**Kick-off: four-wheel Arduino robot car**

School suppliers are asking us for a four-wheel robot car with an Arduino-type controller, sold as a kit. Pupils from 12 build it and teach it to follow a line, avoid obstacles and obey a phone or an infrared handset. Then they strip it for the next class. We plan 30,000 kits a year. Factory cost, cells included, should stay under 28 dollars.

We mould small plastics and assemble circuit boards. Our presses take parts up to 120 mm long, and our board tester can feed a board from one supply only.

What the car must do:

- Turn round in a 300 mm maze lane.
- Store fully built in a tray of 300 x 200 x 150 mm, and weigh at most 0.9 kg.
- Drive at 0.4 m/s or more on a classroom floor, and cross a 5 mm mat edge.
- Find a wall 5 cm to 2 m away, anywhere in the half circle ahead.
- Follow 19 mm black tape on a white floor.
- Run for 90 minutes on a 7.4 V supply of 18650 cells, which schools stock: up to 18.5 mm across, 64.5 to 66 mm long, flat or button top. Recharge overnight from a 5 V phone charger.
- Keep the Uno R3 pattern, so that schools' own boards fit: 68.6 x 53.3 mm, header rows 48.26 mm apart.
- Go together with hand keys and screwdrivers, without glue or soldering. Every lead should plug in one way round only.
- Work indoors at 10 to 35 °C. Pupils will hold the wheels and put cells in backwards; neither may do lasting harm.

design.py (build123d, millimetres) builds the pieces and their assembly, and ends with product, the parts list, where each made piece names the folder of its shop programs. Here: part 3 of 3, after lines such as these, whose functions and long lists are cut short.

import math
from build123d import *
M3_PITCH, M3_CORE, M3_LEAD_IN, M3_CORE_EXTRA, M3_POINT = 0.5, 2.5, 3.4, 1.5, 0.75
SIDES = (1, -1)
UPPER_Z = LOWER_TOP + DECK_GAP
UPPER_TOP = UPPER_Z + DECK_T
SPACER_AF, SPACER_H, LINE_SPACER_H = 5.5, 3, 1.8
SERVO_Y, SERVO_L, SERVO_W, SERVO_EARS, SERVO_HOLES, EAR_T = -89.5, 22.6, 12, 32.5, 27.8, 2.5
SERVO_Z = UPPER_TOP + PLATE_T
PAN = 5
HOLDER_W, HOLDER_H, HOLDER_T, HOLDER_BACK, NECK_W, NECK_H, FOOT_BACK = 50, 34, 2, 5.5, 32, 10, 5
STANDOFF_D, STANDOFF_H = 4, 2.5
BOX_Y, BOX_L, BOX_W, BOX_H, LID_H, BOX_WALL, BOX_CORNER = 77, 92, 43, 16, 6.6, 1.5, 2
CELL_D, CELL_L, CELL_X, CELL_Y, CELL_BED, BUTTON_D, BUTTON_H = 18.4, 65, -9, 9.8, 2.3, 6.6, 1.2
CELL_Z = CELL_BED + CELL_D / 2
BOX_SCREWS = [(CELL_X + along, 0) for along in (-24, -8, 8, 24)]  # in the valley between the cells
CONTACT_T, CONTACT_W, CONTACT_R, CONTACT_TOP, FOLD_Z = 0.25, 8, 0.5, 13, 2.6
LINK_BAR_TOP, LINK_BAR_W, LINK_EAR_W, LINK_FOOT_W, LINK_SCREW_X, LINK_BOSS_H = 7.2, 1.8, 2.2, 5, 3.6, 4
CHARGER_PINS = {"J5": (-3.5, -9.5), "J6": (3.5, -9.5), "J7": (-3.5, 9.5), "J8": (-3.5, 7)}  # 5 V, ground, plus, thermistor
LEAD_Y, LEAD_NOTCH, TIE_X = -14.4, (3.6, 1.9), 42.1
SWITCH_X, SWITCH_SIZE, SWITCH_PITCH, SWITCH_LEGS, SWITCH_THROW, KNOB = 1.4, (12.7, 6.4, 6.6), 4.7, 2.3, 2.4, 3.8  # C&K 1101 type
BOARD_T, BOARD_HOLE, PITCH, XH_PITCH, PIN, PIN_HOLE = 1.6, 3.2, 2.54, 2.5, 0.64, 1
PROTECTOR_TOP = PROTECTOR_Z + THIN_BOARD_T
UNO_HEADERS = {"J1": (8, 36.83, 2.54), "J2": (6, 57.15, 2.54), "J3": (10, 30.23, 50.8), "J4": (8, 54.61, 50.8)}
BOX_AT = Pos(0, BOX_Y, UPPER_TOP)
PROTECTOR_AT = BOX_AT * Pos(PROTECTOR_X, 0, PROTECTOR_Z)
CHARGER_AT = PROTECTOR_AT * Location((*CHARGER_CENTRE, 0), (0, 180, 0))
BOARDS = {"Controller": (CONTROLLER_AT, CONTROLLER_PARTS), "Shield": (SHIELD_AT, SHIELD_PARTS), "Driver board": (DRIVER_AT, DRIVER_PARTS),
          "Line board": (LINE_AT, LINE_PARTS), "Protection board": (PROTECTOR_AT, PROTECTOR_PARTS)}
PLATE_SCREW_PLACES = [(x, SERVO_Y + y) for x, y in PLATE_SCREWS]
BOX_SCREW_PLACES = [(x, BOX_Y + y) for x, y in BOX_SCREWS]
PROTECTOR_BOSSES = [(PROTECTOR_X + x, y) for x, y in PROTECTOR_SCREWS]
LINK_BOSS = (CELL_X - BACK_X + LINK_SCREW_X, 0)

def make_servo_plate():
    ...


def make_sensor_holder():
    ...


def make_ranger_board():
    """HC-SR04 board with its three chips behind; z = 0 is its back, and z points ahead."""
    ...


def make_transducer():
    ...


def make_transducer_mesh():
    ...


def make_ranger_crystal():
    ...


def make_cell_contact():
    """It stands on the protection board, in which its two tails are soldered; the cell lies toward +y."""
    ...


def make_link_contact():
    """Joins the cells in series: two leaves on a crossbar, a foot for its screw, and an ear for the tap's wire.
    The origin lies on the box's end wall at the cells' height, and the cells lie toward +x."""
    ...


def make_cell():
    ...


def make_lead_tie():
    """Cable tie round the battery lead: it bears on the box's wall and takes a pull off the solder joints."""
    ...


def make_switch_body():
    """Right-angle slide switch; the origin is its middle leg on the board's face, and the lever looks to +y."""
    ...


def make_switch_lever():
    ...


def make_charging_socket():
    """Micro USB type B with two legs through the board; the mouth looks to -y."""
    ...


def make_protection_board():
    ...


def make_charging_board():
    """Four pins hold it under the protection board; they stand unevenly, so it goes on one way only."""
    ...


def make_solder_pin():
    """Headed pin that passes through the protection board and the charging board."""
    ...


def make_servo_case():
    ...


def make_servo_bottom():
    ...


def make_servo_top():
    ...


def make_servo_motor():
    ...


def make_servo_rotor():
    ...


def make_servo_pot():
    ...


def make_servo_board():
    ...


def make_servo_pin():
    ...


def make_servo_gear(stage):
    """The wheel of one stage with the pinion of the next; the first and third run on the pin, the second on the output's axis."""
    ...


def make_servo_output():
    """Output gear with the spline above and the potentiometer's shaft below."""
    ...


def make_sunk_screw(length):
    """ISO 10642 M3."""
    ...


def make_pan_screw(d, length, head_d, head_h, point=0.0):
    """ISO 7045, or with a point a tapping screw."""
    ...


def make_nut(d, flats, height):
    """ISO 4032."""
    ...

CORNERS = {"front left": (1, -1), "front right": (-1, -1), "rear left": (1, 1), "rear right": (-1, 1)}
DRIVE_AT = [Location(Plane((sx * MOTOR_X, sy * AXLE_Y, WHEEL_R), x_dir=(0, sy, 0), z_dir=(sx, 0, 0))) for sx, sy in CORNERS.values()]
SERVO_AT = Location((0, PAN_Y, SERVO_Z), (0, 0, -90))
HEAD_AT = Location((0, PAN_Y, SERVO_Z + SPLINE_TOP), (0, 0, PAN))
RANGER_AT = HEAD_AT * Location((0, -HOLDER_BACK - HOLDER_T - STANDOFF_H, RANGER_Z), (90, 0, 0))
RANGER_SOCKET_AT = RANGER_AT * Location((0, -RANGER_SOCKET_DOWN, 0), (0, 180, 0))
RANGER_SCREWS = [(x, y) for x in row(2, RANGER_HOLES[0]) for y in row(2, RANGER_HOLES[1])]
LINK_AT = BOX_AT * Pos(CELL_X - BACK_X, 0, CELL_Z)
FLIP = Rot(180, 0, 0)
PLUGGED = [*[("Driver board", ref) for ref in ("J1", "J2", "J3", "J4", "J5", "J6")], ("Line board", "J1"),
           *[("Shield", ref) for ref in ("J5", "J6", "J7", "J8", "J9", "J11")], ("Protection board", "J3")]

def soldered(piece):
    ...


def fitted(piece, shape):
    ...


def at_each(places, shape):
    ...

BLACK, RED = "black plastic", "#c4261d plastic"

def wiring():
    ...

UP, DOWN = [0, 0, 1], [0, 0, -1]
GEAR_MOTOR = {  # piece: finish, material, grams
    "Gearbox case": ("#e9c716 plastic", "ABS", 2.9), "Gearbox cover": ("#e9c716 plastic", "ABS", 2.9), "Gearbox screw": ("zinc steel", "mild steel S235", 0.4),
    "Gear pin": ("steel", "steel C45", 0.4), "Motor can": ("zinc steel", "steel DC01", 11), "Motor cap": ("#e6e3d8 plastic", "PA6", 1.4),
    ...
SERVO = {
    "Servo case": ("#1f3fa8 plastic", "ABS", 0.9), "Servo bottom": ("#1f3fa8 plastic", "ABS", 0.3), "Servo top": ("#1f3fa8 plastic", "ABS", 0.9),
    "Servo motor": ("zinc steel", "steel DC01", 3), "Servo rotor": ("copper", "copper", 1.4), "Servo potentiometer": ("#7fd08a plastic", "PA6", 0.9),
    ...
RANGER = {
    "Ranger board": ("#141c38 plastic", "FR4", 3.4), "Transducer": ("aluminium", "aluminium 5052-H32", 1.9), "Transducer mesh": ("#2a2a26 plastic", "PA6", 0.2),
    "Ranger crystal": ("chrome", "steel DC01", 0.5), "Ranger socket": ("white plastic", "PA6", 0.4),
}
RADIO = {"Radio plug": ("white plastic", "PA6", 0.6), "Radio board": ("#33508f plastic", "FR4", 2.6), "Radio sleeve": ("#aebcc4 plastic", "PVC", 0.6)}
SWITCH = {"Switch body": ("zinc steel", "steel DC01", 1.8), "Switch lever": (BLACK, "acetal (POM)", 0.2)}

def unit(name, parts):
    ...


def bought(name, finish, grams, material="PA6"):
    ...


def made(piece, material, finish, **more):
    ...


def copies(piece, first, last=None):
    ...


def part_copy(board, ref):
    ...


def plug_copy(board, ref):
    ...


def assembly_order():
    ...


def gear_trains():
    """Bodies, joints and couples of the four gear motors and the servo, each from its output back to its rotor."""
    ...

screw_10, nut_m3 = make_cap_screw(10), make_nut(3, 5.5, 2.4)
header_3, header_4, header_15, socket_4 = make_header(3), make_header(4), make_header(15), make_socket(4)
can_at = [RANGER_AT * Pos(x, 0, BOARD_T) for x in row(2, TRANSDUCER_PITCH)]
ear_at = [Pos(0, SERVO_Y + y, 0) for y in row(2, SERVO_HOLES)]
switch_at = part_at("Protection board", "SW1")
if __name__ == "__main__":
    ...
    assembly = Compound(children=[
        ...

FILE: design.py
        *at_each([BOX_AT * Pos(*at, CELL_BED - 0.04) for at in BOX_SCREWS], make_sunk_screw(10)),  # Box screw
        *at_each([Pos(*at, UPPER_Z) * FLIP for at in BOX_SCREW_PLACES], nut_m3),  # Box nut
        *fitted("Cell contact", make_cell_contact()),  # Cell contact
        LINK_AT * make_link_contact(),  # Link contact-1
        BOX_AT * Pos(*LINK_BOSS, LINK_BOSS_H + CONTACT_T) * make_pan_screw(1.6, 4, 3, 1.3, 1.3),  # Link screw-1
        *at_each([BOX_AT * Location((CELL_X - way * CELL_L / 2, way * CELL_Y, CELL_Z), (0, way * 90, 0)) for way in SIDES], make_cell()),  # Cell
        PROTECTOR_AT * make_protection_board(),  # Protection board-1
        CHARGER_AT * make_charging_board(),  # Charging board-1
        *fitted("Solder pin", make_solder_pin()),  # Solder pin
        *fitted("Charging socket", make_charging_socket()),  # Charging socket
        *at_each([BOX_AT * Pos(*at, PROTECTOR_TOP) for at in PROTECTOR_BOSSES], make_pan_screw(2, 5, 3.8, 1.65, 1.6)),  # Charger screw
        BOX_AT * Pos(TIE_X, LEAD_Y, BOX_H - LEAD_NOTCH[1] / 2) * make_lead_tie(),  # Lead tie-1
        switch_at * make_switch_body(),  # Switch body-1
        switch_at * Pos(-SWITCH_THROW / 2, 0, 0) * make_switch_lever(),  # Switch lever-1
        Pos(0, SERVO_Y, UPPER_TOP) * make_servo_plate(),  # Servo plate-1
        *at_each([Pos(*at, SERVO_Z) for at in PLATE_SCREW_PLACES], screw_10),  # Plate screw
        *at_each([Pos(*at, UPPER_Z) * FLIP for at in PLATE_SCREW_PLACES], nut_m3),  # Plate nut
        *at_each([at * Pos(0, 0, UPPER_TOP) * FLIP for at in ear_at], make_pan_screw(2, 10, 4, 1.6)),  # Servo screw
        *at_each([at * Pos(0, 0, SERVO_Z + EAR_T) for at in ear_at], make_nut(2, 4, 1.6)),  # Servo nut

        SERVO_AT * make_servo_case(),  # Servo case-1
        SERVO_AT * make_servo_bottom(),  # Servo bottom-1
        SERVO_AT * make_servo_top(),  # Servo top-1
        SERVO_AT * make_servo_motor(),  # Servo motor-1
        SERVO_AT * make_servo_rotor(),  # Servo rotor-1
        SERVO_AT * make_servo_pot(),  # Servo potentiometer-1
        SERVO_AT * make_servo_board(),  # Servo board-1
        SERVO_AT * make_servo_pin(),  # Servo pin-1
        SERVO_AT * make_servo_gear(1),  # Servo first gear-1
        SERVO_AT * make_servo_gear(2),  # Servo second gear-1
        SERVO_AT * make_servo_gear(3),  # Servo third gear-1
        SERVO_AT * make_servo_output(),  # Servo output-1
        HEAD_AT * make_sensor_holder(),  # Sensor holder-1
        HEAD_AT * Pos(0, 0, HOLDER_T) * make_pan_screw(2, 6, 3.8, 1.65, 1.6),  # Holder screw-1
        RANGER_AT * make_ranger_board(),  # Ranger board-1
        *at_each(can_at, make_transducer()),  # Transducer
        *at_each(can_at, make_transducer_mesh()),  # Transducer mesh
        RANGER_AT * Pos(0, 7.6, BOARD_T) * make_ranger_crystal(),  # Ranger crystal-1
        RANGER_SOCKET_AT * socket_4,  # Ranger socket-1
        *at_each([RANGER_AT * Pos(*at, BOARD_T) for at in RANGER_SCREWS], make_pan_screw(1.6, 8, 3.2, 1.3)),  # Ranger screw
        *at_each([RANGER_AT * Pos(*at, -STANDOFF_H - HOLDER_T) * FLIP for at in RANGER_SCREWS], make_nut(1.6, 3.2, 1.3)),  # Ranger nut
    ])

    gear_bodies, gear_joints, gear_couples = gear_trains()
    wheels = {f"{corner} wheel": k for k, corner in enumerate(CORNERS, 1)}
    header_colours = {"Black": BLACK, "Red": "#d0321f plastic", "Yellow": "#ead02a plastic", "Blue": "#2a6fc4 plastic"}
    product = {
        "name": "Four-wheel Arduino robot car",
        "yearly": 30000,
        "pieces": {
            **made("Lower deck", "PC", BLACK), **made("Upper deck", "PC", BLACK), **made("Servo plate", "PC", BLACK),
            **made("Post", "brass C360", "brass"), **made("Motor block", "aluminium 6061-T6", "aluminium"),
            **made("Wheel hub", "ABS", "#eec213 plastic"), **made("Tyre", "TPE", "black rubber"), **made("Sensor holder", "ABS", BLACK),
            **made("Battery box", "ABS", BLACK), **made("Battery lid", "ABS", BLACK),
            **made("Protection board", "FR4", "#17643a plastic"), **made("Charging board", "FR4", "#17643a plastic"),
            **made("Cell contact", "phosphor bronze", "nickel", flexible=True), **made("Link contact", "phosphor bronze", "nickel", flexible=True),
            **made("Controller", "FR4", "#16171a plastic"), **made("Shield", "FR4", "#16171a plastic"),
            **made("Driver board", "FR4", "#b3201b plastic"), **made("Line board", "FR4", "#16171a plastic"),
            **made("Heat sink", "aluminium 6063-T6", "black anodised aluminium"), **made("Sink guard", "PC", BLACK),
            **unit("TT gearbox motor 48:1, 6 V, 200 rpm, 1.1 A stalled", GEAR_MOTOR),
            **unit("SG90 micro servo with 250:1 gearbox, 5 V, 0.75 A stalled", SERVO),
            **unit("HC-SR04 ultrasonic ranger 5 V 15 mA", RANGER),
            **unit("HC-08 Bluetooth module 5 V 20 mA", RADIO),
            **unit("slide switch SPDT 6 A 28 V, right angle", SWITCH),
            "Cell": {"bought": "CELL 18650", "finish": "#2a62b8 plastic", "grams": 44},  # lithium-ion, 3.7 V, 2 Ah, 10 A
            "Charging socket": bought("micro USB type B socket, right angle", "nickel", 0.3, "brass C260"),
            "Solder pin": bought("headed solder pin 0.9 x 2.8, tinned", "tin", 0.02, "brass C260"),
            "Processor": bought("ATmega328P-PU microcontroller, DIP 28", BLACK, 2.2, "bakelite"),
            "Bridge chip": bought("L298N dual H-bridge 2 x 2 A, Multiwatt 15", BLACK, 5, "bakelite"),
            "Reflex sensor": bought("TCRT5000 reflective infrared sensor", BLACK, 0.4, "PC"),
            "Infrared receiver": bought("VS1838B infrared receiver 38 kHz in a metal shield", "#c9cbcc plastic", 0.4, "PC"),
            "USB socket": bought("USB type B socket, right angle", "nickel", 3.4, "brass C260"),
            "Power jack": bought("barrel jack 5.5 x 2.1, PJ-063AH", BLACK, 2),
            "Side socket 5": bought("JST S5B-XH-A socket 3 A", "white plastic", 0.6),
            "Power socket": bought("Stocko MKS 1652 socket, 2 ways, 2.5 pitch, 5 A", "white plastic", 0.4),
            "Power plug": bought("Stocko MKH plug with crimp contacts, 2 ways, 2.5 pitch, 5 A", "white plastic", 0.3),
            "Programming header": bought("pin header 2 x 3, 2.54", BLACK, 0.4),
            **{f"Socket {n}": bought(f"JST B{n}B-XH-A socket 3 A", "white plastic", round(0.1 * n + 0.1, 1)) for n in (2, 3, 4, 5, 6)},
            **{f"Plug {n}": bought(f"JST XHP-{n} plug with crimp contacts 3 A", "white plastic", round(0.12 * n, 2)) for n in (2, 3, 4, 5, 6)},
            **{f"Socket strip {n}": bought(f"socket strip 1 x {n}, 2.54", BLACK, round(0.1 * n, 1)) for n in (6, 8, 10)},
            **{f"Stacking header {n}": bought(f"pin header 1 x {n}, 2.54", BLACK, round(0.06 * n, 2)) for n in (6, 8, 10)},
            **{f"{colour} header {n}": bought(f"pin header 1 x {n}, 2.54, {colour.lower()}", finish, round(0.06 * n, 2))
               for colour, finish in header_colours.items() for n in (3, 4, 15) if soldered(f"{colour} header {n}")},
            "Lead tie": bought("cable tie 2.5 x 100, cut short", BLACK, 0.1),
            **{piece: {**bought(f"nylon hexagon spacer, threaded M3, {SPACER_AF} x {height}", "white plastic", round(0.02 * height, 2)),
                       "threads": [{"male": False, "d": 3, "pitch": M3_PITCH, "from": [0, 0, 0], "to": [0, 0, height]}]}
               for piece, height in (("Spacer", SPACER_H), ("Line spacer", LINE_SPACER_H))},
            **{piece: {"bought": standard, "finish": "nickel"} for piece, standard in {
                "Post screw": "ISO4762 M3x10", "Block screw": "ISO4762 M3x10", "Plate screw": "ISO4762 M3x10", "Line screw": "ISO4762 M3x10",
                "Motor bolt": "ISO4762 M3x30", "Board screw": "ISO4762 M3x14", "Box screw": "ISO10642 M3x10", "Sink screw": "ISO7045 M3x6",
                "Servo screw": "ISO7045 M2x10", "Ranger screw": "ISO7045 M1.6x8",
                "Wheel screw": "TAPPING 2x25", "Holder screw": "TAPPING 2x6", "Charger screw": "TAPPING 2x5", "Link screw": "TAPPING 1.6x4",
                "Motor nut": "ISO4032 M3", "Board nut": "ISO4032 M3", "Box nut": "ISO4032 M3", "Plate nut": "ISO4032 M3",
                "Servo nut": "ISO4032 M2", "Ranger nut": "ISO4032 M1.6"}.items()},
        },
        "bodies": {
            "chassis": ["Lower deck-1", "Upper deck-1"],
            **{name: [f"{piece}-{k}" for piece in ("Output shaft", "Wheel hub", "Tyre", "Wheel screw")] for name, k in wheels.items()},
            "head": ["Servo output-1", "Sensor holder-1", "Holder screw-1", "Ranger board-1", "Ranger crystal-1", "Ranger socket-1", "Plug 4-2",
                     *copies("Transducer", 1, 2), *copies("Transducer mesh", 1, 2), *copies("Ranger screw", 1, 4), *copies("Ranger nut", 1, 4)],
            "switch lever": ["Switch lever-1"],
            **gear_bodies,
        },
        "joins": [
            *[[part_copy(board, ref), f"{board}-1", "solder"] for board, (_, parts) in BOARDS.items() for ref in parts],
            *[[part_copy("Protection board", ref), "Charging board-1", "solder"] for ref in CHARGER_PINS],
            *[[part_copy("Shield", ref), part_copy("Controller", ref), "press"] for ref in UNO_HEADERS],
            *[[plug_copy(*place), part_copy(*place), "press"] for place in PLUGGED],
            ["Plug 4-2", "Ranger socket-1", "press"], ["Radio plug-1", part_copy("Shield", "J10"), "press"],
            *[[f"Tyre-{k}", f"Wheel hub-{k}", "press"] for k in wheels.values()],
            ["Battery lid-1", "Battery box-1", "snap"],
        ],
        "joints": [
            *[{"name": name, "type": "hinge", "on": "chassis", "moves": name, "at": list(DRIVE_AT[k - 1].position), "axis": [1, 0, 0]} for name, k in wheels.items()],
            {"name": "pan", "type": "hinge", "on": "chassis", "moves": "head", "at": list(HEAD_AT.position), "axis": UP, "range": [-90 - PAN, 90 - PAN]},
            {"name": "power switch", "type": "slide", "on": "chassis", "moves": "switch lever", "at": list(switch_at.position), "axis": [1, 0, 0],
             "range": [0, SWITCH_THROW], "holds_by": ["Switch lever-1", "Switch body-1"]},  # by the switch's own detent
            *gear_joints,
        ],
        "stops": [{"joint": "power switch", "at": end, "between": ["Switch lever-1", "Switch body-1"]} for end in (0, SWITCH_THROW)],
        "couples": gear_couples,
        # Each wheel has its gear motor's figures at 6 V, simplified: the peak is that of 1.1 A, which the driver's limiter passes when a running wheel is reversed.
        "drives": [
            *[{"joint": name, "by": [f"Motor can-{k}", f"Motor rotor-{k}"], "rated": 0.03, "peak": 0.08, "speed": 1200} for name, k in wheels.items()],
            {"joint": "pan", "by": ["Servo motor-1", "Servo rotor-1"], "rated": 0.04, "peak": 0.13, "speed": 460},
        ],
        "rolls": {"along": [0, -1, 0], "wheels": [[name, f"Tyre-{k}"] for name, k in wheels.items()]},
        # Rails: battery 7.4 V, 2 Ah: two 10 A cells -> contacts on the protection board -> its protector, which opens at 7.9 A -> 6 A slide switch, the only stop,
        #   which cuts all drives -> wires of 0.75 mm2 -> shield J5 -> 5 A resettable fuse -> J6 -> driver J1; these three plugs bear 5 A steadily, and the motors take 4.4 A at most.
        #   It gives 1 A on the run, 3.9 A with wheels and servo held, and 5.1 A for a tenth of a second when all wheels are reversed.
        #   The controller's VIN pin hangs on this rail by a diode, so an adapter in the controller's jack reaches neither the cells nor the drives.
        #   5 V, 2 A from the shield's step-down converter: servo (0.75 A stalled), ranger, line sensors, radio, infrared receiver.
        #   5 V, 0.1 A from the controller's own regulator, and 5 V, 0.04 A from the driver's for the bridge's logic.
        #   5 V, 1.2 A from the battery box's USB socket to the charging board, which gives the cells 8.4 V, 0.5 A; four pins join it to the protection board.
        # Right motors: bridge A, driver J4 and J6. Left motors: bridge B, J3 and J5. 3 A a plug, wires 0.33 mm2. No brakes or encoders.
        #   A bridge bears 2 A, and 2.5 A in pulses; it carries 1.6 A with its wheels held, its limiter cuts at 2.2 A, and both stop while the sink is over 72 C.
        #   Each motor is sensed by itself: its side rests for 30 s when it stays near stall for 3 s.
        # Bridge inputs: D5, D7, D8 and D6, D9, D11, shield J7 to driver J2. Servo with its own driver and potentiometer: D3, J11.
        # Ranger: J9, with ground, echo A4, trigger A5 and 5 V. Line sensors: D2, D4, D10, J8. Radio: J10, with ground, D0, D1 and 5 V in the same order. Infrared receiver: D12, on the shield.
        "cables": wiring(),
        "order": assembly_order(),
        "show": [
            {"light": True, "seconds": 0.3},
            {"move": {"roll": 220}, "seconds": 1.5},
            {"move": {"pan": -80 - PAN}, "seconds": 0.7},
            {"move": {"pan": 90 - PAN}, "seconds": 1.1},
            {"move": {"pan": 0}, "seconds": 0.7},
            {"move": {"roll": 60}, "seconds": 1},
            {"move": {"roll": 300}, "seconds": 1.4},
        ],
        "spec": {"grams": 800, "size": [154, 233, None], "volts": 7.4},
    }
